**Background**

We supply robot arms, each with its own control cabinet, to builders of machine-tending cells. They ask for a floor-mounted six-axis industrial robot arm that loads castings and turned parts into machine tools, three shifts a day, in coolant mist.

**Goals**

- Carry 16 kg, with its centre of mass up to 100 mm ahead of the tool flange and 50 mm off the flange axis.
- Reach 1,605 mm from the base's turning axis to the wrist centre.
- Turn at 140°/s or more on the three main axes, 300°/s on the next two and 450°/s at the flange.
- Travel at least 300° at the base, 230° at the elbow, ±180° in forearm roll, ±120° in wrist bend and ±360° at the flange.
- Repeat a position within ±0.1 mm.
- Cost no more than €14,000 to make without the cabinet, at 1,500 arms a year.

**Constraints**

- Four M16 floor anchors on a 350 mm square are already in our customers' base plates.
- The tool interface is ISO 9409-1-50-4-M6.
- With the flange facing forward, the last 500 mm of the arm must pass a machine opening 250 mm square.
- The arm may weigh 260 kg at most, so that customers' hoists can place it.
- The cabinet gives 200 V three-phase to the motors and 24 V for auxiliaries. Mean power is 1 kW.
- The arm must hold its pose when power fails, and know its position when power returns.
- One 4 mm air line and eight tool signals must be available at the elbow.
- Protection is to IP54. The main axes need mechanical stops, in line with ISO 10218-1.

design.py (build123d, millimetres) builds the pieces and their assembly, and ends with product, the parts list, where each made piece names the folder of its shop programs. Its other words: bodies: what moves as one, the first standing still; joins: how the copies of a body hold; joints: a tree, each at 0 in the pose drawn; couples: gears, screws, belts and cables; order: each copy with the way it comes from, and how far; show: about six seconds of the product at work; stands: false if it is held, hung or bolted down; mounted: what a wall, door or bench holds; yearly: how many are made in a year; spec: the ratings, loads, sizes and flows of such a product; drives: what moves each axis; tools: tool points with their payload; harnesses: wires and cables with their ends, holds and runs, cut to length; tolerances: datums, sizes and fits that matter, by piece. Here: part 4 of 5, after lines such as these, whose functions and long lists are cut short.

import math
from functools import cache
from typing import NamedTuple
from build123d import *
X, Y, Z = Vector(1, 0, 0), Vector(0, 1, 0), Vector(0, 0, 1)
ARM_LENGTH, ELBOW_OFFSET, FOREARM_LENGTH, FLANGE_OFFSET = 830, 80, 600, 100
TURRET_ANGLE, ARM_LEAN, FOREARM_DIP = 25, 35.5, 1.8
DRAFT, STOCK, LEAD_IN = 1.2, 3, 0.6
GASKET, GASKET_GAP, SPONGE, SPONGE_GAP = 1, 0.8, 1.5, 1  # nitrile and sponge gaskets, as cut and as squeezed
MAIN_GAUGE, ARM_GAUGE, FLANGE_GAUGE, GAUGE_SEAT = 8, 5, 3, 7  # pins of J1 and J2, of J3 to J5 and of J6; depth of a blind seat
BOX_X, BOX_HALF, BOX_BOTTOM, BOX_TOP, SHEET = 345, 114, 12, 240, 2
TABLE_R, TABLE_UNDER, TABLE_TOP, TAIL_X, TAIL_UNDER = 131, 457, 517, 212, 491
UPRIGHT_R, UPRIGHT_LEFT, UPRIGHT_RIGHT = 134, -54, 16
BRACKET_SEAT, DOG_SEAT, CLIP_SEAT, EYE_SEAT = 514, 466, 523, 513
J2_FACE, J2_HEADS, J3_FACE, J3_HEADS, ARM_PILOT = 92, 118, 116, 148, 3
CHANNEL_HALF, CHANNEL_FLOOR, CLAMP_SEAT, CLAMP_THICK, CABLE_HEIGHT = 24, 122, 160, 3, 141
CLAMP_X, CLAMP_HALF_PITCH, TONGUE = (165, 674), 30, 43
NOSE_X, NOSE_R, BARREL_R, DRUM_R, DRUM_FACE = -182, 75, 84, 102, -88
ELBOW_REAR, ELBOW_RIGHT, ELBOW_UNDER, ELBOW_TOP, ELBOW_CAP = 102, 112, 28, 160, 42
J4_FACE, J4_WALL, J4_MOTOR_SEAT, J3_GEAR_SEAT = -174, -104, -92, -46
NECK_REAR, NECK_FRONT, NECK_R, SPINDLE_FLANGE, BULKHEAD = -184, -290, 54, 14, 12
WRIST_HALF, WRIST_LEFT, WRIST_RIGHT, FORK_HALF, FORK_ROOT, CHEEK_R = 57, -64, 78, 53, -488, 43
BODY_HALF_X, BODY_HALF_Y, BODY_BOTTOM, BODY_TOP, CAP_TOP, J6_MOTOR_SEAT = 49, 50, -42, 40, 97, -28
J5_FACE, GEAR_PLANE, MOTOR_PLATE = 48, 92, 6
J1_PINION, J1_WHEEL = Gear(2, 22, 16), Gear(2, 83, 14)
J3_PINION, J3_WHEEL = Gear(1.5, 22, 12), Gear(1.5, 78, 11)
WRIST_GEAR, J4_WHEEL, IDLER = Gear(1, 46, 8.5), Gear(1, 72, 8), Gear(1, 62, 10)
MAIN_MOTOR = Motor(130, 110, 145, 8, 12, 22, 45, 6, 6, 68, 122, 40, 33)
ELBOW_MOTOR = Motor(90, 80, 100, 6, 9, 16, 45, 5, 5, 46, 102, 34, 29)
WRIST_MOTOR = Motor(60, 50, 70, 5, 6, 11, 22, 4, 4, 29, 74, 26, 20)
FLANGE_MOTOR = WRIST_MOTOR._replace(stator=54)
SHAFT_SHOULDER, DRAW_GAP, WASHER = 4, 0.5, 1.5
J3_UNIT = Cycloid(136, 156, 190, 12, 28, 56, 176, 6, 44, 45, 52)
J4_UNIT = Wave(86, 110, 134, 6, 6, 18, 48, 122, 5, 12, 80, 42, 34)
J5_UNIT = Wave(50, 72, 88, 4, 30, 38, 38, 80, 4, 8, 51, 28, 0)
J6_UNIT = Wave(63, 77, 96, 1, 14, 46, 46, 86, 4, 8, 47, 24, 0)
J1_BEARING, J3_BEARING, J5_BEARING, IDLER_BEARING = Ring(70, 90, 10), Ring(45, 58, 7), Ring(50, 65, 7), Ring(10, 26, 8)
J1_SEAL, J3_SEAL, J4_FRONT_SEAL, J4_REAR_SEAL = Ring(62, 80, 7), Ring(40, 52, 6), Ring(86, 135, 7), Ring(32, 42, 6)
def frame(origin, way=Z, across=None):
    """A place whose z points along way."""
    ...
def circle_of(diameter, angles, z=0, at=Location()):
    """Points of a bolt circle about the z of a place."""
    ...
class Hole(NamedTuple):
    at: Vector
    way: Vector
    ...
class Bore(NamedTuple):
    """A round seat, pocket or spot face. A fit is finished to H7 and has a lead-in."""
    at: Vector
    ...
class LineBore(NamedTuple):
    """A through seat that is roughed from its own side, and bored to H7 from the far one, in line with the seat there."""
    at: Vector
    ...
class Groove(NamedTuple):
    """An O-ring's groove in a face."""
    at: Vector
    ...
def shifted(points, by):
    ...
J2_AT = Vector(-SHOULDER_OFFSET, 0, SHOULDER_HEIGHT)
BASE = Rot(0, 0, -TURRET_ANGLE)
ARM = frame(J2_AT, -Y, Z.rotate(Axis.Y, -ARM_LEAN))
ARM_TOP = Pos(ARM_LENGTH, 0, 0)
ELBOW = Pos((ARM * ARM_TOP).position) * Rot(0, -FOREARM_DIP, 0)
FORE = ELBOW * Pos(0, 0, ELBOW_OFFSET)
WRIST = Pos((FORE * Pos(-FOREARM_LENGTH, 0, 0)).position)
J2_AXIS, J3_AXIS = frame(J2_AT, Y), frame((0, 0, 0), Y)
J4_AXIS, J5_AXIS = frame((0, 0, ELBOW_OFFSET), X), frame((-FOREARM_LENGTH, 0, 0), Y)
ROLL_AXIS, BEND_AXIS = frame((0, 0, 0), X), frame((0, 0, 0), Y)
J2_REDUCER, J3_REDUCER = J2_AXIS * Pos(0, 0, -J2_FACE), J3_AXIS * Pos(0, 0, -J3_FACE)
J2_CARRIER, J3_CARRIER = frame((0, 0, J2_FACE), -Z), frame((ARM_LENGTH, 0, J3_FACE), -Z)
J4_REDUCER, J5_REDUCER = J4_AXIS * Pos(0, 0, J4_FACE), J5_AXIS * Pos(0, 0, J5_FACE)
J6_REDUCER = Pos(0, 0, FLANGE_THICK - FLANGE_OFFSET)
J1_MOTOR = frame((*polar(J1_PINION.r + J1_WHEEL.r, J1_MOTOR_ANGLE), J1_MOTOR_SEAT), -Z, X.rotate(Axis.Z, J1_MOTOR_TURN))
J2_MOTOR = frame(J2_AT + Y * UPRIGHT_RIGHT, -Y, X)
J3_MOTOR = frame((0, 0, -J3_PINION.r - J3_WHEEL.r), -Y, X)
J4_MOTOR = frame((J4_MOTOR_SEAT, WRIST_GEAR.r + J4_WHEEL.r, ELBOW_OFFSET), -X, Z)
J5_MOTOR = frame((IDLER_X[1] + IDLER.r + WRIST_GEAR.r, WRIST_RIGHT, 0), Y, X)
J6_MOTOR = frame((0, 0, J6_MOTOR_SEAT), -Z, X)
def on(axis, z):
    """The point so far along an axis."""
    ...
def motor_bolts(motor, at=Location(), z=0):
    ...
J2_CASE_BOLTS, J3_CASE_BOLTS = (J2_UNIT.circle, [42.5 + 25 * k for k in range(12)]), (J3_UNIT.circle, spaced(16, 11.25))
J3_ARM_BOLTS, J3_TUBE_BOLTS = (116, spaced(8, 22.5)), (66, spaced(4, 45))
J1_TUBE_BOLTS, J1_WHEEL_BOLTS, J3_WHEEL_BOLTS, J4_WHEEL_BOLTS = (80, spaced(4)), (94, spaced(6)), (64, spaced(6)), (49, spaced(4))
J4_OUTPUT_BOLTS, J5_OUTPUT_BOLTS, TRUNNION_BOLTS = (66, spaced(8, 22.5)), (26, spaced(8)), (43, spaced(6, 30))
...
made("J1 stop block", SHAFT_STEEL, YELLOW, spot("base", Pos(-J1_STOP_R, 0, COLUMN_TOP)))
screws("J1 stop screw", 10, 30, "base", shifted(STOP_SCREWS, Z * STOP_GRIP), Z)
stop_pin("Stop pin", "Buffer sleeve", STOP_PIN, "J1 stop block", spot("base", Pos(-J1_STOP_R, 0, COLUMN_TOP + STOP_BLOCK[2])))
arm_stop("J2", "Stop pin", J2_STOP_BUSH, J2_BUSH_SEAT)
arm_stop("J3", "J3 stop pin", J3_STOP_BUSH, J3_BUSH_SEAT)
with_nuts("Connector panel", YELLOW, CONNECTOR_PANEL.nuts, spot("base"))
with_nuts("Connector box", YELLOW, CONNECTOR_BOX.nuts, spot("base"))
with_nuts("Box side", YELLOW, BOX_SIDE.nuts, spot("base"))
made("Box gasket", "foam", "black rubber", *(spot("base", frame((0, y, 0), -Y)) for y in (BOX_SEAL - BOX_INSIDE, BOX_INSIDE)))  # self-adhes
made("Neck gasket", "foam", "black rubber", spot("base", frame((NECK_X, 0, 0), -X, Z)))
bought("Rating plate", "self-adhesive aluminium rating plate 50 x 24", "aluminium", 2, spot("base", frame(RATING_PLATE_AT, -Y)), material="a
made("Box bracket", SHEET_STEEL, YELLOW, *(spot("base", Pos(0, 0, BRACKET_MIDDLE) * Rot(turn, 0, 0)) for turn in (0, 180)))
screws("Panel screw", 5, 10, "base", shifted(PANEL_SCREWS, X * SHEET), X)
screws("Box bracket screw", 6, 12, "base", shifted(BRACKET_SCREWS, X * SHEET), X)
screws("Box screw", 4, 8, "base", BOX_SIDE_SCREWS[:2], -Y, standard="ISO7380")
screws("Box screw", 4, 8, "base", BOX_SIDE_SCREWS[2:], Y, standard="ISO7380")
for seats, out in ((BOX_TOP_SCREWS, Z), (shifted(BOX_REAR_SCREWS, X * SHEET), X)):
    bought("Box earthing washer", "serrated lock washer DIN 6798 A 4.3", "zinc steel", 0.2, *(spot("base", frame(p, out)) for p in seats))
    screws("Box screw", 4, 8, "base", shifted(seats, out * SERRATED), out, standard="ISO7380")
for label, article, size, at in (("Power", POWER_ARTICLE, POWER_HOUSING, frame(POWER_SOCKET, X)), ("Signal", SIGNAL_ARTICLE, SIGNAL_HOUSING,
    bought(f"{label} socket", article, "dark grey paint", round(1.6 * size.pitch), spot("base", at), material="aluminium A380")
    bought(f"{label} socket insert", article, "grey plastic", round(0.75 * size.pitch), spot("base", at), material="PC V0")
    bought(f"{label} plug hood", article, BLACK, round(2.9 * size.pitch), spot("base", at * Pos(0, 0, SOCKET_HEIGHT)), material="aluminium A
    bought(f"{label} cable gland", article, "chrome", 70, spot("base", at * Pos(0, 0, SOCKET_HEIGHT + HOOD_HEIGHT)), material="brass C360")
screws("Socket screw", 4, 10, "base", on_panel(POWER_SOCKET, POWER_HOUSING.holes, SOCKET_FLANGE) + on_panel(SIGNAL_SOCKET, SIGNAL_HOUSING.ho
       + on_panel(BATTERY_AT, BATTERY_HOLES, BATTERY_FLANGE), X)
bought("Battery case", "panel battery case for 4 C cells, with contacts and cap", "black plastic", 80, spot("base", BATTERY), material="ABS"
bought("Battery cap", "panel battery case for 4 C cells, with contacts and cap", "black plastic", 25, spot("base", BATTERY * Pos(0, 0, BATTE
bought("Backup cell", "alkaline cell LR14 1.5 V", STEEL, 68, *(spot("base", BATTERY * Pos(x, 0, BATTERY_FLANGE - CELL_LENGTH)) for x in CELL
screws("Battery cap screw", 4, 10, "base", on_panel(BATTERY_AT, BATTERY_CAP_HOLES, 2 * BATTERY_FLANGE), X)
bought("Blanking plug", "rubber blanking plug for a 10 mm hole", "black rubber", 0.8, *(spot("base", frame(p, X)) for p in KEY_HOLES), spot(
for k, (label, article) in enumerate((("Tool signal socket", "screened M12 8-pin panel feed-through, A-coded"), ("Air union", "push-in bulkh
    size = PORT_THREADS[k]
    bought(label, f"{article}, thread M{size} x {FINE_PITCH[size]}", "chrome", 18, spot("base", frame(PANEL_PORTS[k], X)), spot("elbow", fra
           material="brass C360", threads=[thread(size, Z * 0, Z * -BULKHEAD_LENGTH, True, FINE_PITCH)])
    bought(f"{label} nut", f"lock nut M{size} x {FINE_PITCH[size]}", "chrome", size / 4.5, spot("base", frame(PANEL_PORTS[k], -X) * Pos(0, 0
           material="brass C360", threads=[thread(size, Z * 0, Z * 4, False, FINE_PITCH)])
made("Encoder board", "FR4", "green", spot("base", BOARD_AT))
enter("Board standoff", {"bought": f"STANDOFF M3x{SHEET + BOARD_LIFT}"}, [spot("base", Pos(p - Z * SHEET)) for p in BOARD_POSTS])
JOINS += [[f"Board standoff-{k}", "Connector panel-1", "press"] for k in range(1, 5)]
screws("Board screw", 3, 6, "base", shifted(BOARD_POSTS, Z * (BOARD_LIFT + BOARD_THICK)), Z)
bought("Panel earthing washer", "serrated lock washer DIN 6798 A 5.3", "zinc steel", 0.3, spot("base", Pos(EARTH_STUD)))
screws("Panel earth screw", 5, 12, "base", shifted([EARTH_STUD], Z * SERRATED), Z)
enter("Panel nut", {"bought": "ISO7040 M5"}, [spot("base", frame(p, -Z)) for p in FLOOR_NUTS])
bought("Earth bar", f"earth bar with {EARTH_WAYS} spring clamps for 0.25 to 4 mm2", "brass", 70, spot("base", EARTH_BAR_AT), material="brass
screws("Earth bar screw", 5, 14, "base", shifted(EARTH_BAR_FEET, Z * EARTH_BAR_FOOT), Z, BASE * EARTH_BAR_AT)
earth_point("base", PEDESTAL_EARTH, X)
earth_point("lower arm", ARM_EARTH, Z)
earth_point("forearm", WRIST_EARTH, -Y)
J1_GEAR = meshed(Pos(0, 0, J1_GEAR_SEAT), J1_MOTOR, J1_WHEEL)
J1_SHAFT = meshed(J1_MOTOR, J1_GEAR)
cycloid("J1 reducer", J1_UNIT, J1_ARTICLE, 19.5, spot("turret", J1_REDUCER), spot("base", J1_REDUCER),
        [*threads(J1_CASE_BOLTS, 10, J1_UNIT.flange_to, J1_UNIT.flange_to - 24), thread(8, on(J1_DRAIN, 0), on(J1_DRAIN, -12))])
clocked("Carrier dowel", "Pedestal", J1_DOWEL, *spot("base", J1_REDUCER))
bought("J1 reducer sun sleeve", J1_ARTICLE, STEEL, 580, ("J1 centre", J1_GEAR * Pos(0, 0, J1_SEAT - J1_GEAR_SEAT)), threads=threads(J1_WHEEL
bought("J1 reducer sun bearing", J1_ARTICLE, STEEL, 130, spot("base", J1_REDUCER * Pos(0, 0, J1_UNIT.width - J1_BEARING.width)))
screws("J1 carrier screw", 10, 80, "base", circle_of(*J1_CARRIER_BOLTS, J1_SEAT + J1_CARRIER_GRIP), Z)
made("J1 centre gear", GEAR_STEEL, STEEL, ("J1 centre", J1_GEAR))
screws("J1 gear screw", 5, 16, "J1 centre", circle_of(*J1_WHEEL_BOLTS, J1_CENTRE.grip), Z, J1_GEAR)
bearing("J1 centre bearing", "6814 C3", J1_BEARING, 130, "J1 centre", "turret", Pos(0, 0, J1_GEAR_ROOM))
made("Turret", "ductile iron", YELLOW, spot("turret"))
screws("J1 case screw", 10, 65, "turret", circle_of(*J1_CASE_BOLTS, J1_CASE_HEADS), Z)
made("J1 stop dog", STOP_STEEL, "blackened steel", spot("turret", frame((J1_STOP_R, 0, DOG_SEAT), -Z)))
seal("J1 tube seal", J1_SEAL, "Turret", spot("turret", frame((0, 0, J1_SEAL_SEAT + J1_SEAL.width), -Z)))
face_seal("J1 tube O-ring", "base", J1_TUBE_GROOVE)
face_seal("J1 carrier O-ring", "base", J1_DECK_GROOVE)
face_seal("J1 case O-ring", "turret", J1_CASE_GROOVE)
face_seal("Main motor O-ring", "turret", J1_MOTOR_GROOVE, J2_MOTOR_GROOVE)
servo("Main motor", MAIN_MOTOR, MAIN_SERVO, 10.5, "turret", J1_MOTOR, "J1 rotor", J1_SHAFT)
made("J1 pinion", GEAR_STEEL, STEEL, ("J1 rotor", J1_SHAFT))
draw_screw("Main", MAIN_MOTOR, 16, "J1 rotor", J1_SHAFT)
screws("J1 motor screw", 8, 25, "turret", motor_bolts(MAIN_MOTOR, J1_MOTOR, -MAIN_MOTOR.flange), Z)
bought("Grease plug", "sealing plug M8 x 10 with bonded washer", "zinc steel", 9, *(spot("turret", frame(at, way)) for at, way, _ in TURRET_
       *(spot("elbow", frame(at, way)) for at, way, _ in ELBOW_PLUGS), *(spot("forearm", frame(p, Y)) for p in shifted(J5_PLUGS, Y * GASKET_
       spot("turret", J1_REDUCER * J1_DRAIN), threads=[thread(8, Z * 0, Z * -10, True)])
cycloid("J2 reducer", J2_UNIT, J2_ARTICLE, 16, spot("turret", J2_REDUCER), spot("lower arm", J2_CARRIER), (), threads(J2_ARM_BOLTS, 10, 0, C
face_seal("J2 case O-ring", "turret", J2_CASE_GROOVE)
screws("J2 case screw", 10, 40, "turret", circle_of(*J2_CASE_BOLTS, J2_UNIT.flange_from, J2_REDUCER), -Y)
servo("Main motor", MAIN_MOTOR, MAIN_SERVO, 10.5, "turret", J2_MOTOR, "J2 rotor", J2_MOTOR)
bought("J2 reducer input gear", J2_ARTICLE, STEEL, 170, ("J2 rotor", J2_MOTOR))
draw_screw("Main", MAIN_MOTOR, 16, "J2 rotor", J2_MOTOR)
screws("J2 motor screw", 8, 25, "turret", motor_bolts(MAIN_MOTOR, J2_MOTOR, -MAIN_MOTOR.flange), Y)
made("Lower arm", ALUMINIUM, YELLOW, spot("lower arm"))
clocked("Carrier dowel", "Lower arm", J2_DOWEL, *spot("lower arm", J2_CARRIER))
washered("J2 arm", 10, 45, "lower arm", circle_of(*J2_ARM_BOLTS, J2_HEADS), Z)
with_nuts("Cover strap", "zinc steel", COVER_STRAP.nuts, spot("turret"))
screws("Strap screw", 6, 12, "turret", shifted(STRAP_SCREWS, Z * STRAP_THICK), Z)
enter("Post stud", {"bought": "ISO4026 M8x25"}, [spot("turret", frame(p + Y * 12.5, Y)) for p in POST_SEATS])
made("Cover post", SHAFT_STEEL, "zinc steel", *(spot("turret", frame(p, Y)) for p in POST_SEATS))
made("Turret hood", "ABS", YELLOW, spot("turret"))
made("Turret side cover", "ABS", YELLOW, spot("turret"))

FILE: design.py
for seat, out in cover_screws(-1) + cover_screws(1) + HOOD_POST_SCREWS:
    bought("Cover washer", f"rubber washer 6 x 12 x {CUSHION}", "black rubber", 0.2, spot("turret", frame(seat, out)), material="rubber NBR")
    bought("Cover sleeve", f"flanged spacer sleeve 4.3 x 6 x {SLEEVE_LENGTH}", "blackened steel", 1.3, spot("turret", frame(seat - out * COVER_GAP, out)))
    screws("Turret cover screw", 4, 12, "turret", [seat + out * (SLEEVE_LENGTH + SLEEVE_FLANGE - COVER_GAP)], out, standard="ISO7380")

# ---------------------------------------------------------------- J3
J3_GEAR = meshed(ELBOW * J3_AXIS * Pos(0, 0, J3_GEAR_SEAT), ELBOW * J3_MOTOR, J3_WHEEL)
J3_SHAFT = meshed(ELBOW * J3_MOTOR, J3_GEAR)
cycloid("J3 reducer", J3_UNIT, J3_ARTICLE, 8, spot("elbow", J3_REDUCER), spot("lower arm", J3_CARRIER), (), threads(J3_ARM_BOLTS, 10, 0, CARRIER_THREAD))
bought("J3 reducer sun sleeve", J3_ARTICLE, STEEL, 220, ("J3 centre", J3_GEAR * Pos(0, 0, -J3_FACE - J3_GEAR_SEAT)), threads=threads(J3_WHEEL_BOLTS, 4, J3_FACE + J3_GEAR_SEAT, J3_UNIT.width + 9))
bought("J3 reducer sun bearing", J3_ARTICLE, STEEL, 40, spot("lower arm", J3_CARRIER * Pos(0, 0, J3_UNIT.width - J3_BEARING.width)))
made("J3 centre gear", GEAR_STEEL, STEEL, ("J3 centre", J3_GEAR))
screws("J3 gear screw", 4, 12, "J3 centre", circle_of(*J3_WHEEL_BOLTS, J3_CENTRE.grip), Z, J3_GEAR)
bearing("J3 centre bearing", "6809 C3", J3_BEARING, 40, "J3 centre", "elbow", ELBOW * J3_AXIS * Pos(0, 0, J3_GEAR_ROOM))
made("Elbow housing", ALUMINIUM, YELLOW, spot("elbow"))
screws("J3 case screw", 6, 30, "elbow", circle_of(*J3_CASE_BOLTS, J3_UNIT.flange_from, J3_REDUCER), -Y)
clocked("Carrier dowel", "Lower arm", J3_DOWEL, *spot("lower arm", J3_CARRIER))
washered("J3 arm", 10, 50, "lower arm", circle_of(*J3_ARM_BOLTS, J3_HEADS, ARM_TOP), Z)
made("J3 cable tube", SHAFT_STEEL, YELLOW, spot("lower arm", frame((ARM_LENGTH, 0, J3_HEADS), -Z)))
screws("J3 tube screw", 6, 16, "lower arm", circle_of(*J3_TUBE_BOLTS, J3_HEADS + J3_TUBE_FLANGE, ARM_TOP), Z)
seal("J3 tube seal", J3_SEAL, "Elbow housing", spot("elbow", frame(on(J3_AXIS, J3_SEAL_SEAT), -Y)))
face_seal("J3 hub O-ring", "lower arm", *J3_HUB_GROOVES)
face_seal("J3 case O-ring", "elbow", J3_CASE_GROOVE)
face_seal("J3 motor O-ring", "elbow", J3_MOTOR_GROOVE)
servo("J3 motor", ELBOW_MOTOR, ELBOW_SERVO, 4.6, "elbow", J3_MOTOR, "J3 rotor", J3_SHAFT)
made("J3 pinion", GEAR_STEEL, STEEL, ("J3 rotor", J3_SHAFT))
draw_screw("J3", ELBOW_MOTOR, 16, "J3 rotor", J3_SHAFT)
screws("J3 motor screw", 6, 20, "elbow", motor_bolts(ELBOW_MOTOR, J3_MOTOR, -ELBOW_MOTOR.flange), Y)
flat_seal("Elbow cap gasket", "elbow", frame((ELBOW_REAR, 0, 0), X))
made("Elbow cap", ALUMINIUM, YELLOW, spot("elbow", Pos(GASKET_GAP, 0, 0)))
screws("Elbow cap screw", 5, 40, "elbow", shifted(ELBOW_CAP_HEADS, X * GASKET_GAP), X)

# ---------------------------------------------------------------- J4
# The flanges of the three small motors, of the J5 motor plate, of the forearm and of the wrist's reducers are closed with flange sealant
# J1 to J5 run in baths of semi-fluid grease (NLGI 00), each with an inlet and an outlet, and tried for leaks with 0.3 bar of air before it is filled; the J6 unit is greased for life.
J4_GEAR = meshed(ELBOW * J4_REDUCER * Pos(0, 0, J4_GEAR_SEAT), ELBOW * J4_MOTOR, J4_WHEEL)
J4_SHAFT = meshed(ELBOW * J4_MOTOR, J4_GEAR)
wave("J4", f"hollow strain wave reducer size 32, ratio {J4_RATIO}, with crossed roller bearing", 2.9, spot("elbow", J4_REDUCER), ("forearm", ELBOW * J4_REDUCER),
     ("J4 input", J4_GEAR * Pos(0, 0, -J4_GEAR_SEAT)), threads(J4_OUTPUT_BOLTS, 6, 0, 13), threads(J4_WHEEL_BOLTS, 4, J4_GEAR_SEAT, J4_GEAR_SEAT - 10))
made("J4 centre gear", GEAR_STEEL, STEEL, ("J4 input", J4_GEAR))
screws("J4 gear screw", 4, 12, "J4 input", circle_of(*J4_WHEEL_BOLTS, J4_CENTRE.grip), Z, J4_GEAR)
screws("J4 case screw", 5, 20, "elbow", circle_of(*wave_bolts(J4_UNIT), J4_UNIT.flange_from, J4_REDUCER), -X)
seal("J4 front seal", J4_FRONT_SEAL, "Elbow housing", spot("elbow", J4_AXIS * Pos(0, 0, NOSE_X + LEAD_IN)))
seal("J4 rear seal", J4_REAR_SEAL, "Elbow housing", spot("elbow", frame(on(J4_AXIS, J4_WALL + J4_REAR_SEAL.width), -X)))
made("J4 spindle", SHAFT_STEEL, "blackened steel", ("forearm", ELBOW * J4_REDUCER))
SPINDLE_GLAND = Groove((J4_FACE + SPINDLE_SPIGOT, 0, 0), -X, 42)  # between the spindle's spigot and the floor of its recess
face_seal("J4 spindle O-ring", "forearm", SPINDLE_GLAND)
servo("Wrist motor", WRIST_MOTOR, WRIST_SERVO, 1.7, "elbow", J4_MOTOR, "J4 rotor", J4_SHAFT)
screws("J4 motor screw", 5, 14, "elbow", motor_bolts(WRIST_MOTOR, J4_MOTOR, -WRIST_MOTOR.flange), X)
made("Forearm", ALUMINIUM, YELLOW, spot("forearm"))
for spindle_face in (Location(), frame((0, 0, -SPINDLE_FLANGE), -Z)):
    clocked("J4 dowel", "J4 spindle", J4_DOWEL, "forearm", ELBOW * J4_REDUCER * spindle_face)
washered("Forearm", 6, 35, "forearm", circle_of(*J4_OUTPUT_BOLTS, FOREARM_HEADS, ROLL_AXIS), -X)
screws("Forearm blanking screw", 6, 6, "forearm", [FOREARM_PLUG], -Y, standard="ISO7380")

# ---------------------------------------------------------------- J5
made("Wrist housing", ALUMINIUM, YELLOW, spot("forearm"))
for round_pin, relieved_pin in ([frame(p, -X) for p in WRIST_DOWELS], [J5_MOTOR * frame(p, Z, Y) for p in MOTOR_PLATE_PINS]):
    enter("Wrist dowel", {"bought": "ISO2338 6x16"}, [spot("forearm", round_pin * Pos(0, 0, -9))])
    bought("Diamond pin", "diamond locating pin 6 x 16", STEEL, 3, spot("forearm", relieved_pin * Pos(0, 0, -9)))
washered("Wrist housing", 8, 30, "forearm", shifted(WRIST_BOLTS, X * -WRIST_GRIP), -X)
bought("Wrist plug", f"rubber blanking plug for a {DRIVER_HOLE} mm hole", "black rubber", 2, *(spot("forearm", frame(p, -X)) for p in shifted(DRIVER_HOLES, X * -1.5)), material="rubber NBR")
J5_SHAFT = FORE * J5_MOTOR
J5_GENERATOR = FORE * J5_REDUCER * Rot(0, 0, 180 / WRIST_GEAR.teeth)
J5_ARTICLE, J6_ARTICLE = (f"strain wave reducer size 20, ratio {ratio}, with crossed roller bearing and output lip seal" for ratio in (J5_RATIO, J6_RATIO))
wave("J5", J5_ARTICLE, 0.98, spot("forearm", J5_REDUCER), spot("wrist", BEND_AXIS * Pos(0, 0, J5_FACE)),
     ("J5 input", J5_GENERATOR), threads(J5_OUTPUT_BOLTS, 5, 0, 13), [thread(4, on(J5_INPUT, WRIST_MOTOR.reach), on(J5_INPUT, WRIST_MOTOR.reach - 12))])
bought("J5 output seal", J5_ARTICLE, "black rubber", 4, spot("forearm", J5_REDUCER * Pos(0, 0, J5_UNIT.start)), material="rubber NBR")
screws("J5 case screw", 4, 16, "forearm", circle_of(*wave_bolts(J5_UNIT), J5_UNIT.flange_to, J5_REDUCER), Y)
servo("Wrist motor", WRIST_MOTOR, WRIST_SERVO, 1.7, "forearm", J5_MOTOR, "J5 rotor", J5_SHAFT)
made("J5 motor plate", SHAFT_STEEL, "blackened steel", spot("forearm", J5_MOTOR))
screws("J5 motor screw", 5, 12, "forearm", motor_bolts(WRIST_MOTOR, J5_MOTOR, -WRIST_MOTOR.flange), -Y)
screws("Motor plate screw", 4, 14, "forearm", shifted(MOTOR_PLATE_SCREWS, Z * MOTOR_PLATE), Z, J5_SHAFT)
for shaft in (("J4 rotor", J4_SHAFT), ("J5 rotor", J5_SHAFT), ("J5 input", J5_GENERATOR * J5_INPUT)):
    made("Wrist gear", GEAR_STEEL, STEEL, shaft)
    draw_screw("Wrist", WRIST_MOTOR, 12, *shaft)
IDLERS = [FORE * frame(p, Y) for p in IDLER_SEATS]
for k, post in enumerate(IDLERS, 1):
    made("Idler post", SHAFT_STEEL, STEEL, ("forearm", post))
    made("Idler gear", GEAR_STEEL, STEEL, (f"J5 idler {k}", post * Pos(0, 0, IDLER_SHOULDER - IDLER_LIP) * Rot(0, 0, (k - 1) * 180 / IDLER.teeth)))
    bearing("Idler bearing", 6000, IDLER_BEARING, 19, "forearm", f"J5 idler {k}", post * Pos(0, 0, IDLER_SHOULDER))
    bought("Idler washer", f"hardened washer 5.5 x 14 x {WASHER}", STEEL, 1.5, ("forearm", post * Pos(0, 0, IDLER_SHOULDER + IDLER_BEARING.width)))
    screws("Idler screw, thread lock", 5, 40, "forearm", [Z * (IDLER_SHOULDER + IDLER_BEARING.width + WASHER)], Z, post, "ISO7380")
    JOINS.append([f"Idler bearing outer ring-{k}", f"Idler gear-{k}", "glue"])
bearing("J5 support bearing", "6810-2RS C3", J5_BEARING, 52, "wrist", "forearm", FORE * J5_AXIS * Pos(0, 0, WRIST_LEFT + 1))
made("Tilting body", ALUMINIUM, YELLOW, spot("wrist"))
clocked("J5 dowel", "Tilting body", J5_DOWEL, *spot("wrist", BEND_AXIS * Pos(0, 0, J5_FACE)))
washered("J5 output", 5, 16, "wrist", circle_of(*J5_OUTPUT_BOLTS, J5_FACE - 6, BEND_AXIS), -Y)
made("J5 trunnion", SHAFT_STEEL, "blackened steel", spot("wrist", frame((0, -BODY_HALF_Y, 0), -Y)))
screws("Trunnion screw", 3, 20, "wrist", circle_of(*TRUNNION_BOLTS, -BODY_HALF_Y - TRUNNION_LENGTH, BEND_AXIS), -Y, standard="ISO7380")
flat_seal("Gear cover gasket", "forearm", frame((0, WRIST_RIGHT, 0), Y))
made("Wrist gear cover", ALUMINIUM, YELLOW, spot("forearm", Pos(0, GASKET_GAP, 0)))
screws("Gear cover screw", 4, 25, "forearm", shifted(GEAR_COVER_HEADS, Y * GASKET_GAP), Y)
bought("J5 gauge plug", f"rubber blanking plug for a {ARM_GAUGE} mm hole", "black rubber", 0.3, spot("forearm", frame(J5_GAUGE_MOUTH, -Y)), material="rubber NBR")
made("Cable cover gasket", "foam", "black rubber", spot("forearm", frame((0, WRIST_LEFT + (SPONGE - SPONGE_GAP) / 2, 0), -Y)))
enter("Cable cover washer", {"bought": "ISO7089 M5"}, [spot("forearm", frame(p, -Y)) for p in CABLE_COVER_SCREWS])
made("Wrist cable cover", ALUMINIUM, YELLOW, spot("forearm", Pos(0, -SPONGE_GAP, 0)))
screws("Cable cover rear screw", 5, 14, "forearm", shifted(CABLE_COVER_HEADS[:2], Y * -SPONGE_GAP), -Y)
screws("Cable cover screw", 5, 25, "forearm", shifted(CABLE_COVER_HEADS[2:], Y * -SPONGE_GAP), -Y)

# ---------------------------------------------------------------- J6
servo("J6 motor", FLANGE_MOTOR, FLANGE_SERVO, 1.3, "wrist", J6_MOTOR, "J6 rotor", WRIST * J6_MOTOR)
draw_screw("Wrist", FLANGE_MOTOR, 12, "J6 rotor", WRIST * J6_MOTOR)
screws("J6 motor screw", 5, 16, "wrist", motor_bolts(FLANGE_MOTOR, J6_MOTOR, -FLANGE_MOTOR.flange), Z)
wave("J6", J6_ARTICLE, 1.3, spot("wrist", J6_REDUCER), spot("flange", J6_REDUCER),
     ("J6 rotor", WRIST * J6_REDUCER), threads(FLANGE_BOLTS, 4, 0, 13))
bought("J6 output seal", J6_ARTICLE, "black rubber", 5, spot("wrist", J6_REDUCER * Pos(0, 0, J6_UNIT.start)), material="rubber NBR")
screws("J6 case screw", 4, 40, "wrist", circle_of(*wave_bolts(J6_UNIT), J6_UNIT.flange_from, J6_REDUCER), -Z)
made("Tool flange", SHAFT_STEEL, "blackened steel", spot("flange", Pos(0, 0, -FLANGE_OFFSET)))
clocked("Flange dowel", "Tool flange", J6_DOWEL, *spot("flange", J6_REDUCER))
screws("Flange screw", 4, 16, "flange", circle_of(*FLANGE_BOLTS, FLANGE_SINK - FLANGE_OFFSET), -Z)
flat_seal("Motor cap gasket", "wrist", Pos(0, 0, BODY_TOP))
made("Motor cap", ALUMINIUM, YELLOW, spot("wrist", Pos(0, 0, GASKET_GAP)))
screws("Motor cap screw", 4, 50, "wrist", shifted(CAP_SCREWS, Z * (CAP_GRIP + GASKET_GAP)), Z)

# ---------------------------------------------------------------- What holds the harness
TURRET_BRACKET_AT = Pos(0, 0, BRACKET_SEAT)
with_nuts("Cable bracket", "zinc steel", CABLE_BRACKET.nuts, spot("base", BOX_BRACKET_AT), spot("turret", TURRET_BRACKET_AT))
screws("Floor bracket screw", 5, 14, "base", shifted(CABLE_BRACKET_FEET, Z * CABLE_BRACKET.thick), Z, BASE * BOX_BRACKET_AT)
screws("Cable bracket screw", 5, 10, "turret", shifted(CABLE_BRACKET_FEET, Z * CABLE_BRACKET.thick), Z, TURRET_BRACKET_AT)
with_nuts("Elbow cable bracket", "zinc steel", ELBOW_BRACKET.nuts, spot("elbow"))
screws("Elbow bracket screw", 4, 12, "elbow", ELBOW_BRACKET_SCREWS, -Z)
HOLDS = {}

for hold, label, size, link, seat in (
        ("box", "Main cable clip", BASE_CLIP, "base", BOX_BRACKET_AT * frame(CABLE_BRACKET_CLIP, Y, -X)),
        ("turret", "Main cable clip", BASE_CLIP, "turret", TURRET_BRACKET_AT * frame(CABLE_BRACKET_CLIP, Y, -Z)),
        ("outlet", "Outlet cable clip", OUTLET_CLIP, "turret", frame(OUTLET_CLIP_SCREW, Z, -Y)),
        ("elbow", "Elbow cable clip", ELBOW_CLIP, "elbow", frame(ELBOW_CLIP_SCREW, -Z, Y)),
        ("spindle", "Wrist cable clip", WRIST_CLIP, "elbow", frame(ELBOW_BRACKET_CLIP, -Y, X)),
        ("forearm", "Wrist cable clip", WRIST_CLIP, "forearm", frame(FOREARM_CLIP_SCREWS[0], -Y, -X)),
        ("cheek", "Cheek cable clip", CHEEK_CLIP, "forearm", frame(FOREARM_CLIP_SCREWS[1], -Y, -X)),
        ("port", "Arm cable clip", ARM_CLIP, "turret", frame(PORT_CLIP_SCREW, Z, -Y)),
        ("channel", "Arm cable clip", ARM_CLIP, "lower arm", Pos(CHANNEL_CLIP_SCREWS[0])),
        ("channel top", "Arm cable clip", ARM_CLIP, "lower arm", Pos(CHANNEL_CLIP_SCREWS[1]))):
    bought(label, f"lined ratchet P-clamp, hinged and releasable, {size.bore} mm", "zinc steel", size.bore, spot(link, seat))
    screws("Clip screw", 5, 10, link, [Z * CLIP_TAB], Z, LINKS[link] * seat)
    HOLDS[hold] = {"by": f"{label}-{len(PLACES[label])}", "at": (LINKS[link] * seat * size.eye).position, "along": heading(LINKS[link] * seat, X)}
TIE_MOUNT = frame((BOX_X - SHEET, 84, 108), -X, Z)
bought("Tie mount", "adhesive cable tie mount 19 x 19", "white plastic", 1, spot("base", TIE_MOUNT), material="PA6")
CLAMPS = [Pos(x, 0, 0) * Rot(0, 0, turn) for x, turn in zip(CLAMP_X, (0, 180))]
bought("Cable block", "split rubber cable block", "black rubber", 35, *(spot("lower arm", at) for at in CLAMPS), material="rubber NBR")
CABLE_BUSH = ARM_TOP * Pos(0, 0, J3_HEADS + J3_TUBE_FLANGE)
bought("Cable bush", "split rubber elbow for conduit 23", "black rubber", 45, spot("lower arm", CABLE_BUSH), material="rubber NBR")
DRUM_GLAND, ROOM_GLAND, ELBOW_GROMMET = J3_AXIS * Pos(0, 0, STOCK), frame(ELBOW_INLET, Y), Pos(ELBOW_OUTLET + Z * 5.5)
bought("Elbow conduit", "corrugated polyamide conduit 23, cut to 405", "black plastic", 50, spot("elbow", frame((0, 0, 0), Y, Vector(ELBOW_INLET.X, 0, ELBOW_INLET.Z))), material="PA6")
bought("Conduit gland", "split rubber gland for conduit 23", "black rubber", 40, spot("elbow", DRUM_GLAND), material="rubber NBR")
bought("Strain relief gland", "split rubber gland for conduit 23, with strain relief", "black rubber", 48, spot("elbow", ROOM_GLAND), material="rubber NBR")
bought("Elbow grommet", f"split rubber grommet {ELBOW_OUTLET_D}, for cables of {MOTOR_CABLE} and {ENCODER_CABLE}", "black rubber", 12, spot("elbow", ELBOW_GROMMET), material="rubber NBR")
with_nuts("Clamp plate", YELLOW, clinched([(TONGUE, 0, 0)], -Z, 5), *(spot("lower arm", at * Pos(0, 0, CLAMP_SEAT)) for at in CLAMPS))
screws("Clamp screw", 6, 16, "lower arm", shifted(CLAMP_SCREWS, Z * CLAMP_THICK), Z)
STRIP_AT = Pos(sum(CLAMP_X) / 2, 0, CLAMP_SEAT + CLAMP_THICK)
made("Arm cable strip", SHEET_STEEL, YELLOW, spot("lower arm", STRIP_AT))
screws("Strip screw", 5, 8, "lower arm", [(x, y, SHEET) for x, y in STRIP_HOLES], Z, ARM * STRIP_AT)

JOINS += [["J1 centre bearing inner ring-1", "J1 reducer sun sleeve-1", "press"], ["J3 centre bearing inner ring-1", "J3 reducer sun sleeve-1", "press"],
          ["J5 support bearing inner ring-1", "J5 trunnion-1", "press"], ["Diamond pin-1", "Forearm-1", "press"], ["Diamond pin-2", "Wrist housing-1", "press"],
          ["Wrist dowel-2", "Wrist housing-1", "press"], ["J1 stop dog-1", "Turret-1", "press"], ["Stop pin-1", "Pedestal-1", "press"],
          ["Box gasket-1", "Connector box-1", "glue"], ["Box gasket-2", "Box side-1", "glue"], ["Neck gasket-1", "Pedestal-1", "glue"], ["Rating plate-1", "Connector box-1", "glue"],
          ["Blanking plug-5", "Turret side cover-1", "press"], *([f"Wrist plug-{k}", "Wrist housing-1", "press"] for k in range(1, 5)),
          ["Tie mount-1", "Connector panel-1", "glue"], ["Cable bush-1", "J3 cable tube-1", "press"], ["Elbow grommet-1", "Elbow housing-1", "press"],
          ["Elbow conduit-1", "Elbow cable clip-1", "clamp"], ["Conduit gland-1", "Elbow housing-1", "press"], ["Strain relief gland-1", "Elbow housing-1", "press"],
          ["Conduit gland-1", "Elbow conduit-1", "press"], ["Strain relief gland-1", "Elbow conduit-1", "press"],
          *([f"Blanking plug-{k}", "Connector panel-1", "press"] for k in range(1, 5)), ["J5 gauge plug-1", "Wrist housing-1", "press"]]
# With the play of the pilots (0.05 at most) each centre distance holds to 0.11, of the 0.16 that the finest mesh allows.
GEAR_CASES, BORE_POSITION = ("Turret", "Elbow housing", "Wrist housing", "J5 motor plate"), 0.06
J2_POSITION, J5_POSITION, PILOT_POSITION = 0.02, 0.04, 0.03  # of the pairs of seats that lie on one axis


def fitted(cut, geared):
    position = J2_POSITION if cut in J2_BORES else J5_POSITION if cut in J5_BORES else PILOT_POSITION if cut in J5_PILOTS else BORE_POSITION * geared
    return {"at": Vector(cut.at) - cut.way * cut.depth / 2, "d": cut.d, "size": "H7", **({"position": position} if position else {})}


def is_fit(cut):
    return isinstance(cut, LineBore) or isinstance(cut, Bore) and cut.fit or isinstance(cut, Hole) and cut.kind == "ream"


TOLERANCES = {name: {"general": "ISO 2768-mK", "features": [fitted(cut, name in GEAR_CASES) for cut in cuts if is_fit(cut)]}
              for name, cuts in (("Pedestal", PEDESTAL_CUTS), ("Turret", TURRET_CUTS), ("Lower arm", ARM_CUTS), ("Elbow housing", ELBOW_CUTS), ("Forearm", FOREARM_CUTS),
                                 ("Wrist housing", WRIST_HOUSING_CUTS), ("Tilting body", TILTING_BODY_CUTS), ("J5 motor plate", J5_PLATE_CUTS))}


# ================================================================ Order of assembly
def copies(*names):
    """All copies of the pieces named; a name with a number stands for itself."""
    return [copy for name in names for copy in ([f"{name}-{k + 1}" for k in range(len(PLACES[name]))] if name in PLACES else [name])]


def place_of(copy):
    name, _, number = copy.rpartition("-")
    return PLACES[name][int(number) - 1]


def put(way, travel, *names):
    return {"put": copies(*names), "from": way, "travel": travel}


def fit(*names, travel=None):
    """Steps for screws and the like, which come in along their own z."""
    steps = {}
    for copy in copies(*names):
        way = heading(place_of(copy))
        length = travel or int(PIECES[copy.rpartition("-")[0]]["bought"].rpartition("x")[2]) + 2
        steps.setdefault((copy.rpartition("-")[0], *(round(v, 3) for v in way)), put(way, length))["put"].append(copy)
    return list(steps.values())


def group(name, first, steps, way, travel):
    return [{"group": name, "steps": [{"put": copies(*first)}, *steps]}, put(way, travel, f"@{name}")]


def nutted(sheet, way, travel, *more):
    return group(sheet.lower().replace("-", " "), [sheet], [*fit(*NUTS[sheet], travel=6), *more], way, travel)


def bolted(name, travel=None):
    return [*fit(f"{name} washer", travel=travel or 20), *fit(f"{name} screw", travel=travel)]


def cover_fixings(first, last):
    washers, sleeves, bolts = (copies(name)[first:last] for name in ("Cover washer", "Cover sleeve", "Turret cover screw"))
    return [*fit(*washers, *sleeves, travel=10), *fit(*bolts)]


def servo_parts(name, k=1):
    return [*(f"{name} {part}-{k}" for part in ("stator", "rotor", "brake", "encoder")), f"{name} bearing-{2 * k - 1}", f"{name} bearing-{2 * k}"]


def unit_parts(piece, but=None):
    return [name for name, entry in PIECES.items() if entry.get("bought") == PIECES[piece]["bought"] and name != but]


def drawn_on(gear, size, k=1):
    return [*fit(gear, f"{size} draw washer-{k}", travel=50), *fit(f"{size} draw screw, thread lock-{k}")]


def clipped(clip, k):
    return [*fit(clip, travel=12), *fit(f"Clip screw-{k}")]


def earthed(k, travel):
    return fit(f"Earthing washer-{k}", f"Earth spring washer-{k}", f"Earth screw-{k}", travel=travel)


def sleeve_group(axis, way, travel):
    """The sun sleeve stands on the anvil by itself while its bearing is pressed on, and then slides into the reducer."""
    return group(f"{axis} sleeve", [f"{axis} reducer sun sleeve"],
                 [put(way, 40, f"{axis} centre gear"), *fit(f"{axis} gear screw"), put(way, 20, *unit_parts(f"{axis} centre bearing inner ring"))], way, travel)


REAR, ACROSS, AHEAD = heading(BASE, X), heading(BASE, Y), heading(FORE, -X)
J3_SLEEVE = sleeve_group("J3", Y, 30)
J3_DRIVE = group("J3 drive", unit_parts("J3 reducer case", "J3 reducer sun sleeve"), [J3_SLEEVE[1]], -Y, 100)
STRAP, BOX_CLIP_BRACKET = nutted("Cover strap-1", Y, 70), nutted("Cable bracket-1", Z, 240)
BOX_SHEETS = [nutted("Box side-1", REAR, 0, put(-ACROSS, 30, "Box gasket-2"))[0], nutted("Connector box-1", REAR, 0, put(ACROSS, 10, "Box gasket-1"), put(-ACROSS, 10, "Rating plate"))[0]]
ORDER = [
    {"put": ["Pedestal-1"]}, put(Z, 30, "J1 tube O-ring"), put(Z, 30, "J1 cable tube"), *fit("J1 tube screw"), put(Z, 150, "J1 carrier O-ring"),
    put(Z, 20, "Carrier dowel-1"), put(Z, 150, *unit_parts("J1 reducer case", "J1 reducer sun sleeve")), *fit("J1 carrier screw"),
    *sleeve_group("J1", Z, 80), put(Z, 80, "J1 case O-ring"),
    *group("J1 stop", ["J1 stop block"], [put(Z, 50, "Stop pin-1"), put(Z, 30, "Buffer sleeve-1")], Z, 80), *fit("J1 stop screw"),
    *group("turret", ["Turret"], [put(-Z, 40, "J1 stop dog")], Z, 100), *fit("J1 case screw"), put(Z, 30, "J1 tube seal"),
    *fit("Grease plug-1", "Grease plug-2", "Grease plug-3", "Grease plug-10", "Main motor O-ring", travel=20),
    *nutted("Cable bracket-2", Z, 20), *fit("Cable bracket screw"), *clipped("Main cable clip-2", 2), *clipped("Outlet cable clip", 3), *clipped("Arm cable clip-1", 8),
    *group("J1 motor", servo_parts("Main motor"), drawn_on("J1 pinion", "Main"), Z, 100), *fit("J1 motor screw"),
    put(-Y, 20, "J2 case O-ring"), put(-Y, 100, *unit_parts("J2 reducer case", "J2 reducer input gear")), *fit("J2 case screw"),
    *group("J2 motor", servo_parts("Main motor", 2), drawn_on("J2 reducer input gear", "Main", 2), Y, 100), *fit("J2 motor screw"), put(Y, 20, "Post stud"), put(Y, 20, "Cover post"),
    *group("lower arm", ["Lower arm"], [put(Y, 50, "J2 stop bush", "J3 stop bush", "Carrier dowel-2", "Carrier dowel-3"), put(Y, 50, "Stop pin-2", "J3 stop pin"),
                                        put(Y, 30, "J2 buffer sleeve", "J3 buffer sleeve")], -Y, 60),
    *bolted("J2 arm"), *clipped("Arm cable clip-2", 9), *clipped("Arm cable clip-3", 10), *fit("J3 hub O-ring", travel=10), *earthed(2, 60),
    J3_SLEEVE[0], J3_DRIVE[0], *group("elbow", ["Elbow housing"], [put(-Y, 100, "J3 tube seal"), put(-Y, 30, "J3 case O-ring"), J3_DRIVE[1], *fit("J3 case screw")], Y, 60), *bolted("J3 arm"),
    put(-Y, 140, "J3 cable tube"), *fit("J3 tube screw"), put(Y, 20, "J3 motor O-ring"), *fit(*copies("Grease plug")[3:7], travel=20),
    {"group": "spindle clip", "steps": [{"put": ["Elbow cable bracket-1"]}, *fit(*NUTS["Elbow cable bracket-1"], travel=6), *clipped("Wrist cable clip-1", 5)]},
    {"put": ["@spindle clip"], "path": [Z * 25, Y * 40, AHEAD * -160]}, *fit("Elbow bracket screw"),
    *clipped("Elbow cable clip", 4), *group("J3 motor", servo_parts("J3 motor"), drawn_on("J3 pinion", "J3"), Y, 120), *fit("J3 motor screw"),
    put(AHEAD, 100, "J4 rear seal"), *group("J4 drive", unit_parts("J4 flexspline"), [put(-AHEAD, 20, "J4 centre gear"), *fit("J4 gear screw")], AHEAD, 100),
    *fit("J4 case screw"), put(AHEAD, 20, "J4 front seal"), put(AHEAD, 30, "J4 spindle O-ring"),
    *group("spindle", ["J4 spindle"], fit("J4 dowel", travel=20), AHEAD, 110),
    put(AHEAD, 30, "Forearm"), *bolted("Forearm"), *fit("Forearm blanking screw"),
    *group("J4 motor", servo_parts("Wrist motor"), drawn_on("Wrist gear-1", "Wrist"), -AHEAD, 240), *fit("J4 motor screw"),
    *fit("Tool signal socket-2", "Air union-2", travel=20), put(Y, 100, "Elbow conduit"),
    put(AHEAD, 20, "Wrist dowel-1", "Diamond pin-1"), put(AHEAD, 30, "Wrist housing"), *bolted("Wrist housing", 380), put(AHEAD, 20, "Wrist plug"),
    put(Y, 20, "Wrist dowel-2", "Diamond pin-2"), *earthed(3, 20), *clipped("Wrist cable clip-2", 6), *clipped("Cheek cable clip", 7),
    put(Y, 50, *unit_parts("J5 flexspline")), *fit("J5 case screw"), {"put": ["Tilting body-1"], "path": [Y * -2.5, X * -130]}, put(-Y, 20, "J5 dowel"), *bolted("J5 output", 130),
    *group("trunnion", ["J5 trunnion"], [put(Y, 20, *unit_parts("J5 support bearing inner ring"))], -Y, 30), *fit("Trunnion screw"), *drawn_on("Wrist gear-3", "Wrist", 3),
    {"group": "J5 motor", "steps": [{"put": servo_parts("Wrist motor", 2)}, put(Y, 30, "J5 motor plate"), *fit("J5 motor screw"), *drawn_on("Wrist gear-2", "Wrist", 2)]},
    {"put": ["@J5 motor"], "path": [Y * 20, AHEAD * 4, Y * 120]},
    *fit("Motor plate screw"), put(Y, 40, "Idler post"),
    *(step for k in (1, 2) for step in group(f"idler {k}", [f"Idler gear-{k}"], [put(Y, 20, f"Idler bearing inner ring-{k}", f"Idler bearing outer ring-{k}")], Y, 30)),
    put(Y, 10, "Idler washer"), *fit("Idler screw, thread lock"), put(Y, 40, "Gear cover gasket"), put(Y, 40, "Wrist gear cover"), *fit("Gear cover screw"), *fit("Grease plug-8", "Grease plug-9", travel=20),
    put(Z, 110, *servo_parts("J6 motor")), *fit("J6 motor screw"), put(-Z, 40, "J6 wave generator"), put(-Z, 30, "Wrist draw washer-4"), *fit("Wrist draw screw, thread lock-4"),
    put(-Z, 50, *unit_parts("J6 flexspline", "J6 wave generator")), *fit("J6 case screw"), *group("tool flange", ["Tool flange"], fit("Flange dowel", travel=20), -Z, 20), *fit("Flange screw"),

    BOX_CLIP_BRACKET[0], *group("panel", ["Connector panel"], [
        *fit(*NUTS["Connector panel-1"], travel=6), put(-Z, 15, "Board standoff"), put(-REAR, 30, "Tie mount"), put(Z, 40, "Encoder board"),
        *fit("Board screw", "Panel earthing washer", "Panel earth screw", travel=200), put(Z, 40, "Earth bar"), BOX_CLIP_BRACKET[1],
        *fit("Earth bar screw", "Floor bracket screw", travel=200), *fit("Panel nut", travel=12), *clipped("Main cable clip-1", 1),
        put(REAR, 20, *unit_parts("Power socket")), put(REAR, 20, *unit_parts("Signal socket")), put(REAR, 60, "Battery case"),
        *fit("Socket screw"), put(REAR, 20, "Tool signal socket-1", "Air union-1"), put(-REAR, 20, "Tool signal socket nut", "Air union nut")], REAR, 60),
    *fit("Panel screw", travel=140), *earthed(1, 20), put(REAR, 10, *copies("Blanking plug")[:4]),
    put(-Y, 50, "Cable block"), put(-Y, 20, "Cable bush"), put(Y, 15, "Conduit gland", "Strain relief gland"), put(-heading(ELBOW), 20, "Elbow grommet"),
    *nutted("Clamp plate-1", -Y, 20), *nutted("Clamp plate-2", -Y, 20), *fit("Clamp screw"), put(-Y, 20, "Arm cable strip"), *fit("Strip screw"),
    put(Z, 70, "Motor cap gasket"), put(Z, 70, "Motor cap"), *fit("Motor cap screw"),
    put(-Y, 10, "J5 gauge plug"), put(-Y, 40, "Cable cover gasket"), put(-Y, 40, "Cable cover washer"), put(-Y, 40, "Wrist cable cover"), *fit("Cable cover screw", "Cable cover rear screw"),
    put(-AHEAD, 40, "Elbow cap gasket"), put(-AHEAD, 40, "Elbow cap"), *fit("Elbow cap screw"),
    STRAP[0], *group("side cover", ["Turret side cover"], [STRAP[1], *cover_fixings(0, 4), *fit("Blanking plug-5", travel=10)], Z, 400), *fit("Strap screw"),
    put(Y, 260, "Turret hood"), *cover_fixings(4, 10),
    put(Z, 240, "Neck gasket"), BOX_SHEETS[0], {"put": ["@box side 1"], "path": [ACROSS * 5, REAR * 140]},
    BOX_SHEETS[1], {"put": ["@connector box 1"], "path": [ACROSS * -5 + Z * 5, REAR * 140]}, put(REAR, 40, "Box bracket"), *fit("Box earthing washer", travel=10),
    *fit("Box bracket screw", "Box screw"), put(REAR, 60, "Backup cell"), put(REAR, 20, "Battery cap"), *fit("Battery cap screw")]


# ================================================================ Joints and drives
def hinge(name, carrier, moves, at, limits=None, drawn=0):
    """A hinge about the z of a place; limits count from the robot's zero pose, in which the joint is drawn at so many degrees."""
    joint = {"name": name, "type": "hinge", "on": carrier, "moves": moves, "at": at.position, "axis": heading(at)}
    return {**joint, "range": [limit - drawn for limit in limits]} if limits else joint


JOINTS = [
    hinge("J1", "base", "turret", Pos(0, 0, TABLE_UNDER - 28), (-170, 170), TURRET_ANGLE),
    hinge("J2", "turret", "lower arm", frame(J2_AT + Y * UPRIGHT_LEFT, -Y), (-90, 160), ARM_LEAN),
    hinge("J3", "lower arm", "elbow", ELBOW * J3_AXIS * Pos(0, 0, DRUM_FACE), (-72, 193), ARM_LEAN - FOREARM_DIP),  # against the lower arm; the controller counts against the horizon
    hinge("J4", "elbow", "forearm", ELBOW * J4_REDUCER, (-200, 200)),
    hinge("J5", "forearm", "wrist", FORE * J5_AXIS, (-140, 140), FOREARM_DIP - 90),
    hinge("J6", "wrist", "flange", WRIST * J6_REDUCER, (-450, 450)),
    *(hinge(name, carrier, name, at) for name, carrier, at in (
        ("J1 centre", "turret", J1_GEAR), ("J1 rotor", "turret", J1_SHAFT), ("J2 rotor", "turret", J2_MOTOR), ("J3 centre", "elbow", J3_GEAR), ("J3 rotor", "elbow", J3_SHAFT),
        ("J4 input", "elbow", J4_GEAR), ("J4 rotor", "elbow", J4_SHAFT), ("J5 input", "forearm", J5_GENERATOR * J5_INPUT), ("J5 idler 1", "forearm", IDLERS[0]),
        ("J5 idler 2", "forearm", IDLERS[1]), ("J5 rotor", "forearm", J5_SHAFT), ("J6 rotor", "wrist", WRIST * J6_MOTOR)))]


def couple(follows, drive, ratio, follower, driver, **more):
    return {"follows": follows, "drive": drive, "ratio": ratio, "between": [follower, driver], **more}


COUPLES = [
    couple("J1 centre", "J1", -J1_RATIO, "J1 reducer sun sleeve-1", "J1 reducer carrier-1", unit=True),
    couple("J1 rotor", "J1 centre", J1_WHEEL.teeth / J1_PINION.teeth, "J1 pinion-1", "J1 centre gear-1"),
    couple("J2 rotor", "J2", J2_RATIO, "J2 reducer input gear-1", "J2 reducer carrier-1", unit=True),
    couple("J3 centre", "J3", -J3_RATIO, "J3 reducer sun sleeve-1", "J3 reducer carrier-1", unit=True),
    couple("J3 rotor", "J3 centre", J3_WHEEL.teeth / J3_PINION.teeth, "J3 pinion-1", "J3 centre gear-1"),
    couple("J4 input", "J4", -J4_RATIO, "J4 wave generator-1", "J4 flexspline-1", unit=True),
    couple("J4 rotor", "J4 input", J4_WHEEL.teeth / WRIST_GEAR.teeth, "Wrist gear-1", "J4 centre gear-1"),
    couple("J5 input", "J5", -J5_RATIO, "J5 wave generator-1", "J5 flexspline-1", unit=True),
    couple("J5 idler 1", "J5 input", -WRIST_GEAR.teeth / IDLER.teeth, "Idler gear-1", "Wrist gear-3"),
    couple("J5 idler 2", "J5 idler 1", -1, "Idler gear-2", "Idler gear-1"),
    couple("J5 rotor", "J5 idler 2", -IDLER.teeth / WRIST_GEAR.teeth, "Wrist gear-2", "Idler gear-2"),
    couple("J6 rotor", "J6", J6_RATIO, "J6 wave generator-1", "J6 flexspline-1", unit=True)]
DRIVES = [{"joint": joint, "by": [f"{motor} stator-{k}", f"{motor} rotor-{k}"], "rated": rated, "peak": peak, "speed": speed, "brake": True}
          for joint, motor, k, rated, peak, speed in (
              ("J1", "Main motor", 1, 900, 2200, 165), ("J2", "Main motor", 2, 950, 2600, 165), ("J3", "J3 motor", 1, 400, 1000, 175),
              ("J4", "Wrist motor", 1, 55, 140, 350), ("J5", "Wrist motor", 2, 44, 96, 340), ("J6", "J6 motor", 1, 22, 55, 520))]
SHOW = [{"move": dict(zip(("J1", "J2", "J3", "J4", "J5", "J6"), pose)), "seconds": seconds} for pose, seconds in (
    ((0, 28, -4, 0, 32, 0), 1.1),
    ((-15, -25, -15, 0, -10, 45), 1.1),
    ((-125, -38, -28, 90, 130, 180), 1.4),
    ((-175, 18, -10, 0, 28, 270), 1.3),
    ((-90, -30, 10, -60, 70, 90), 1.1),
    ((0, 0, 0, 0, 0, 0), 1.1))]


# The cabinet (left out) holds the six servo amplifiers, the brake relays and the stop circuit, which opens the motor contactors and drops every brake.
# 200 V three-phase, one amplifier a motor, through the screened power lead: J1 and J2 12 A (0.67 N m/A, 157 V at top speed, 33 A at the peak), J3 6 A (15 A),
# on the socket's 40 A contacts 1 to 9; J4 and J5 2.4 A (6 A) and J6 1.4 A (4 A), on its 10 A contacts 17 to 37, with the brakes.
# Protective earth comes in on the leading contact of the socket's frame and goes to the earth bar. From there each motor, the panel, the pedestal,
# the lower arm and the wrist housing have a wire of their own (J6: 0.09 ohm). Turret and elbow are each earthed through two motors.
# 24 V brake rail, in a screen of its own within the power lead: J1 and J2 0.9 A, J3 0.5 A, J4 to J6 0.3 A.
# 24 V, 0.15 A, and six serial pairs through the signal lead to the encoder board, which makes 5.09 V (2% less at worst) and has a 0.5 A fuse for each encoder.
# The longest loop, to J6, has 1.8 ohm when warm: 4.8 V arrive at 0.1 A, and a short draws 2.8 A. 6 V from the four cells keeps the encoders' counts.
# Each encoder has its own screened cable and plugs all the way; the screens are earthed through the board to the panel.
# Tool signals (24 V, 0.5 A), in twisted pairs whose screen lies on the shells of both sockets, and air pass from the connector panel to the elbow.
def point(link, *at):
    return (LINKS[link] * Pos(*at)).position


def led(link, *points):
    return [point(link, *p) for p in points]


def end(copy, by, link, at, out, **more):
    return {"on": copy, "by": by, "at": point(link, at), "out": heading(LINKS[link], out), **more}


def motor_ends(axis, name, k, m, link, at, exit_way=None):
    ends, plugs = {}, ("M23 6" if m is MAIN_MOTOR else "M17 6", "M12 8") if exit_way else ("Micro-Fit 2x3", "JST GH 6")
    for label, part, plug, (mouth, out) in zip(("power", "encoder"), ("stator", "encoder"), plugs, motor_sockets(m)):
        more = {"exit": heading(LINKS[link], exit_way)} if exit_way else {"row": heading(LINKS[link] * at, Y)}
        ends[f"{axis} {label}"] = end(f"{name} {part}-{k}", plug, link, (at * Pos(mouth)).position, heading(at, out), keyed="by its label", **more)
    return ends


def inline_ends(axis, on_arm):
    """One half of the two plug pairs at which a motor's own lead parts from the arm's harness."""
    copy, link, pairs = INLINE[axis]
    return {f"{axis} {label}" if on_arm else label: end(copy, plug, link, at, way if on_arm else -way, row=heading(LINKS[link], Z.cross(way)), keyed="by its label",
                                                        mates=f"{axis} lead.{label}" if on_arm else f"Arm.{axis} {label}")
            for label, (plug, at, way) in zip(("power", "encoder"), pairs)}


def motor_wires(k, start, pins, finish):
    """pins: those of the phases, the earth and the brake at the start; an earth without a pin comes from the earth bar."""
    size, earth, amps, brake_amps = MOTOR_WIRES[k - 1]
    cores = [("U", f"{size} red", amps), ("V", f"{size} white", amps), ("W", f"{size} black", amps), ("PE", f"{earth} green-yellow", 0),
             ("BK+", "AWG24 flex yellow", brake_amps), ("BK-", "AWG24 flex blue", brake_amps)]
    return [[net if net == "PE" else f"{net}{k}", f"{start}.{pin}" if pin else f"bar.{k}", f"{finish}.{last}", wire, load] for last, (pin, (net, wire, load)) in enumerate(zip(pins, cores), 1)]


def encoder_cable(k, start, first_pin, finish, kind="6x0.08 screened robot cable, supply cores heavier, data pair twisted, one core the drain wire", d=ENCODER_CABLE, pins=range(6), supply=" 0.14 mm2"):
    cores = list(zip(ENCODER_PINS[6 * k - 6:], (f"red{supply}", f"black{supply}", "orange", "grey", "blue", "white"), (0.1, 0.1, 0.001, 0, 0.02, 0.02)))
    return {"kind": kind, "d": d, "from": start, "to": finish, "cores": [[cores[pin][0], str(first_pin + pin), str(1 + pin), *cores[pin][1:]] for pin in pins]}


MOTOR_WIRES = [*[("AWG14 PTFE flex", "AWG14 PTFE flex", 12, 0.9)] * 2, ("AWG16 PTFE flex", "AWG16 PTFE flex", 6, 0.5),  # phases, earth, their amps and the brake's
               *[("AWG22 flex", "AWG20 PTFE flex", 2.4, 0.3)] * 2, ("AWG24 flex", "AWG18 PTFE flex", 1.4, 0.3)]
POWER_PINS = [(phase, phase + 1, phase + 2, None, 26 + 2 * k, 27 + 2 * k) for k, phase in enumerate((1, 4, 7, 17, 20, 23))]
INSERT_DEPTH = X * -4
INLINE = {"J3": ("Elbow housing-1", "elbow", (("Mini-Fit 2x3", (-8, 74, 144), -X), ("JST SM 6", (66, 36, 145), Y))),
          "J6": ("Wrist housing-1", "forearm", (("Micro-Fit 2x3", (-418, -56, -31), X), ("JST SM 6", (-418, -56, 31), X)))}
# The J6 lead crosses J5 in a sleeved coil round the trunnion's drum, which winds up and opens out instead of twisting: radius, angle and y of its points
J5_COIL = [(min(33, 23 + 4 * (9 - k)), 270 - 45 * k, WRIST_LEFT - 18 + 0.7 * k) for k in range(10)]
PORT_ENDS = {f"{place} {label}": end(f"{piece}-{k}", by, link, Vector(ports[n]) + way * BULKHEAD_LENGTH, way, **more)
             for n, (label, piece, by, more) in enumerate((("signals", "Tool signal socket", "M12 8", {"keyed": "by its label"}), ("air", "Air union", "fitting", {})))
             for place, k, link, ports, way in (("panel", 1, "base", PANEL_PORTS, -X), ("tool", 2, "elbow", ELBOW_PORTS, -Y))}


def bar_end(first, last):
    """Some of the earth bar's clamps, each of which takes one wire."""
    return end("Earth bar-1", "spring", "base", EARTH_BAR_AT.position + ((first + last - 1 - EARTH_WAYS) / 2 * EARTH_PITCH, 0, EARTH_BAR[2]), Z, pitch=EARTH_PITCH, row=REAR)


ARM_HARNESS = {
    "name": "Arm", "after": "@panel",
    "ends": {"power": end("Power socket-1", "heavy-duty", "base", Vector(POWER_SOCKET) + INSERT_DEPTH, -X, drawn="Power socket insert-1", amps=40),
             "turret board": {"board": "Encoder board-1", "ref": "J1"}, "arm board": {"board": "Encoder board-1", "ref": "J4"}, "bar": bar_end(1, 9),
             "pedestal earth": end("Earth screw-1", "ring M5", "base", Vector(PEDESTAL_EARTH) + X * SERRATED, Vector(0, 0.6, -0.8), row=REAR, after="Earth screw-1"),
             "arm earth": end("Earth screw-2", "ring M5", "lower arm", Vector(ARM_EARTH) + Z * SERRATED, X, row=-Y),
             "wrist earth": end("Earth screw-3", "ring M5", "forearm", Vector(WRIST_EARTH) - Y * SERRATED, X, row=-Y),
             **inline_ends("J3", True), **inline_ends("J6", True), **PORT_ENDS,
             **motor_ends("J1", "Main motor", 1, MAIN_MOTOR, "turret", J1_MOTOR, -X), **motor_ends("J2", "Main motor", 2, MAIN_MOTOR, "turret", J2_MOTOR, Z),
             **motor_ends("J4", "Wrist motor", 1, WRIST_MOTOR, "elbow", J4_MOTOR), **motor_ends("J5", "Wrist motor", 2, WRIST_MOTOR, "forearm", J5_MOTOR)},
    "holds": {**{name: hold for name, hold in HOLDS.items() if name not in ("cheek", "elbow")},  # the clip at the elbow carries the conduit, and leaves the wires free in it
              **{name: {"by": f"Cable block-{k + 1}", "at": point("lower arm", CLAMP_X[k], 0, CABLE_HEIGHT), "along": heading(ARM * CLAMPS[k], X.rotate(Axis.Y, BLOCK_TILT))}
                 for k, name in enumerate(("lower", "upper"))},
              "post": {"tie": "Cover post-1", "at": POST_SEATS[0] + (10, 75, 0), "along": Y},
              "bush": {"by": "Cable bush-1", "at": (ARM * CABLE_BUSH * Pos(-BUSH_BEND - BUSH_CUFF / 2, 0, BUSH_BEND)).position, "along": heading(ARM, X)},
              "room": {"by": "Strain relief gland-1", "at": on(ELBOW * ROOM_GLAND, -2), "along": Y}},
    "runs": [["power", 114, *led("base", (302, 0, 82)), "box"], ["turret board", 120, *led("base", (275, 45, 70)), "box"], ["arm board", 125, *led("base", (292, 45, 70)), "box"],
             ["bar", 95, *led("base", (276, 8, 70)), "box"],
             ["pedestal earth", 175, *led("base", (220, -62, 180), (204, -32, 130), (212, -8, 100)), "box"], ["panel signals", 125, "box"], ["panel air", 150, "box"],
             {"via": ["box", 650, *led("base", (120, 0, 100), (30, 0, 170), (0, 0, 300), (0, 0, 450)), "turret"], "cover": "braid"},
             ["turret", 68, *led("turret", (8, -10, 612)), "J1 power"], ["turret", 150, *led("turret", (-4, 0, 660)), "J1 encoder"],
             {"via": ["turret", 235, *led("turret", (-8, 12, 680), (-45, 40, 735)), "post"], "cover": "braid"},
             ["post", 100, *led("turret", (-58, 120, 742)), "J2 power"], ["post", 150, *led("turret", (-74, 165, 742)), "J2 encoder"],
             {"via": ["turret", 325, *led("turret", (-4, 4, 625), (-24, 30, 660), (-52, 66, 645), (-66, 96, 600), (-66, 88, 552)), "port", 122, "outlet"], "cover": "sleeve"},
             {"via": ["outlet", 440, *led("turret", (-80, -160, 548), (-140, -200, 598), (-192, -182, 680)), "lower"], "cover": "conduit 23"},
             {"via": ["lower", 118, "channel", 304, "channel top", 97, "upper"], "cover": "sleeve"}, ["lower", 115, *led("lower arm", (215, 6, 140), (232, 14, 132)), "arm earth"],
             {"via": ["upper", 128, *led("lower arm", (730, 0, 166)), "bush"], "cover": "conduit 23"},
             # Nothing grips the bundle from the bush to the motor room. It is laid with J3 at mid-travel, and 310 mm of it lie on the axis: 430 degrees a metre at the most
             {"via": ["bush", 612, *led("elbow", (0, -150, 0), (0, -50, 0), (0, 50, 0), (0, 156, 0), (10, 204, 17), (33, 224, 59), (56, 204, 101), (66, 156, 118)), "room"], "cover": "braid"},
             ["room", 148, *led("elbow", (50, 88, 126), (-10, 94, 138), (-30, 84, 142)), "J3 power"], ["room", 68, "J3 encoder"],
             ["room", 118, *led("elbow", (54, 82, 124), (10, 72, 124)), "J4 power"], ["room", 101, *led("elbow", (60, 66, 114)), "J4 encoder"],
             ["room", 148, *led("elbow", (72, 56, 120), (80, 26, 94)), "tool signals"], ["room", 98, *led("elbow", (58, 84, 110), (51, 78, 86)), "tool air"],
             ["room", 148, *led("elbow", (66, 60, 120), (68, 20, 102), (56, 2, 84)), "spindle"],
             {"via": ["spindle", 402, *led("forearm", (-100, 0, 0), (-190, 0, 0), (-250, 0, -20)), "forearm"], "cover": "braid"},
             ["forearm", 75, *led("forearm", (-372, -12, -8)), "J5 power"], ["forearm", 140, *led("forearm", (-358, -30, 14), (-378, -70, 22)), "J5 encoder"],
             ["forearm", 105, *led("forearm", (-370, -30, -16)), "J6 power"], ["forearm", 105, *led("forearm", (-366, -30, 16)), "J6 encoder"],
             ["forearm", 175, *led("forearm", (-372, -36, -4), (-410, -58, -6), (-450, -64, 14)), "wrist earth"]],
    "wires": [*(wire for k, pins in enumerate(POWER_PINS, 1) for wire in motor_wires(k, "power", pins, f"J{k} power")),
              ["PE", "bar.7", "pedestal earth.1", "AWG14 green-yellow"],
              ["PE", "bar.8", "arm earth.1", "AWG16 PTFE flex green-yellow"], ["PE", "bar.9", "wrist earth.1", "AWG16 PTFE flex green-yellow"]],
    "cables": [*(encoder_cable(k, "turret board", 6 * k - 5, f"J{k} encoder") for k in (1, 2)), *(encoder_cable(k, "arm board", 6 * k - 17, f"J{k} encoder") for k in range(3, 7)),
               {"kind": "8x0.08 screened robot cable, twisted pairs", "d": 4.2, "from": "panel signals", "to": "tool signals",
                "cores": [[f"TOOL{k}", str(k), str(k), colour, 0.5 if k < 3 else 0.05] for k, colour in enumerate("white brown green yellow grey pink blue red".split(), 1)]},
               {"kind": "PU hose 4x2.5", "d": 4, "from": "panel air", "to": "tool air"}]}
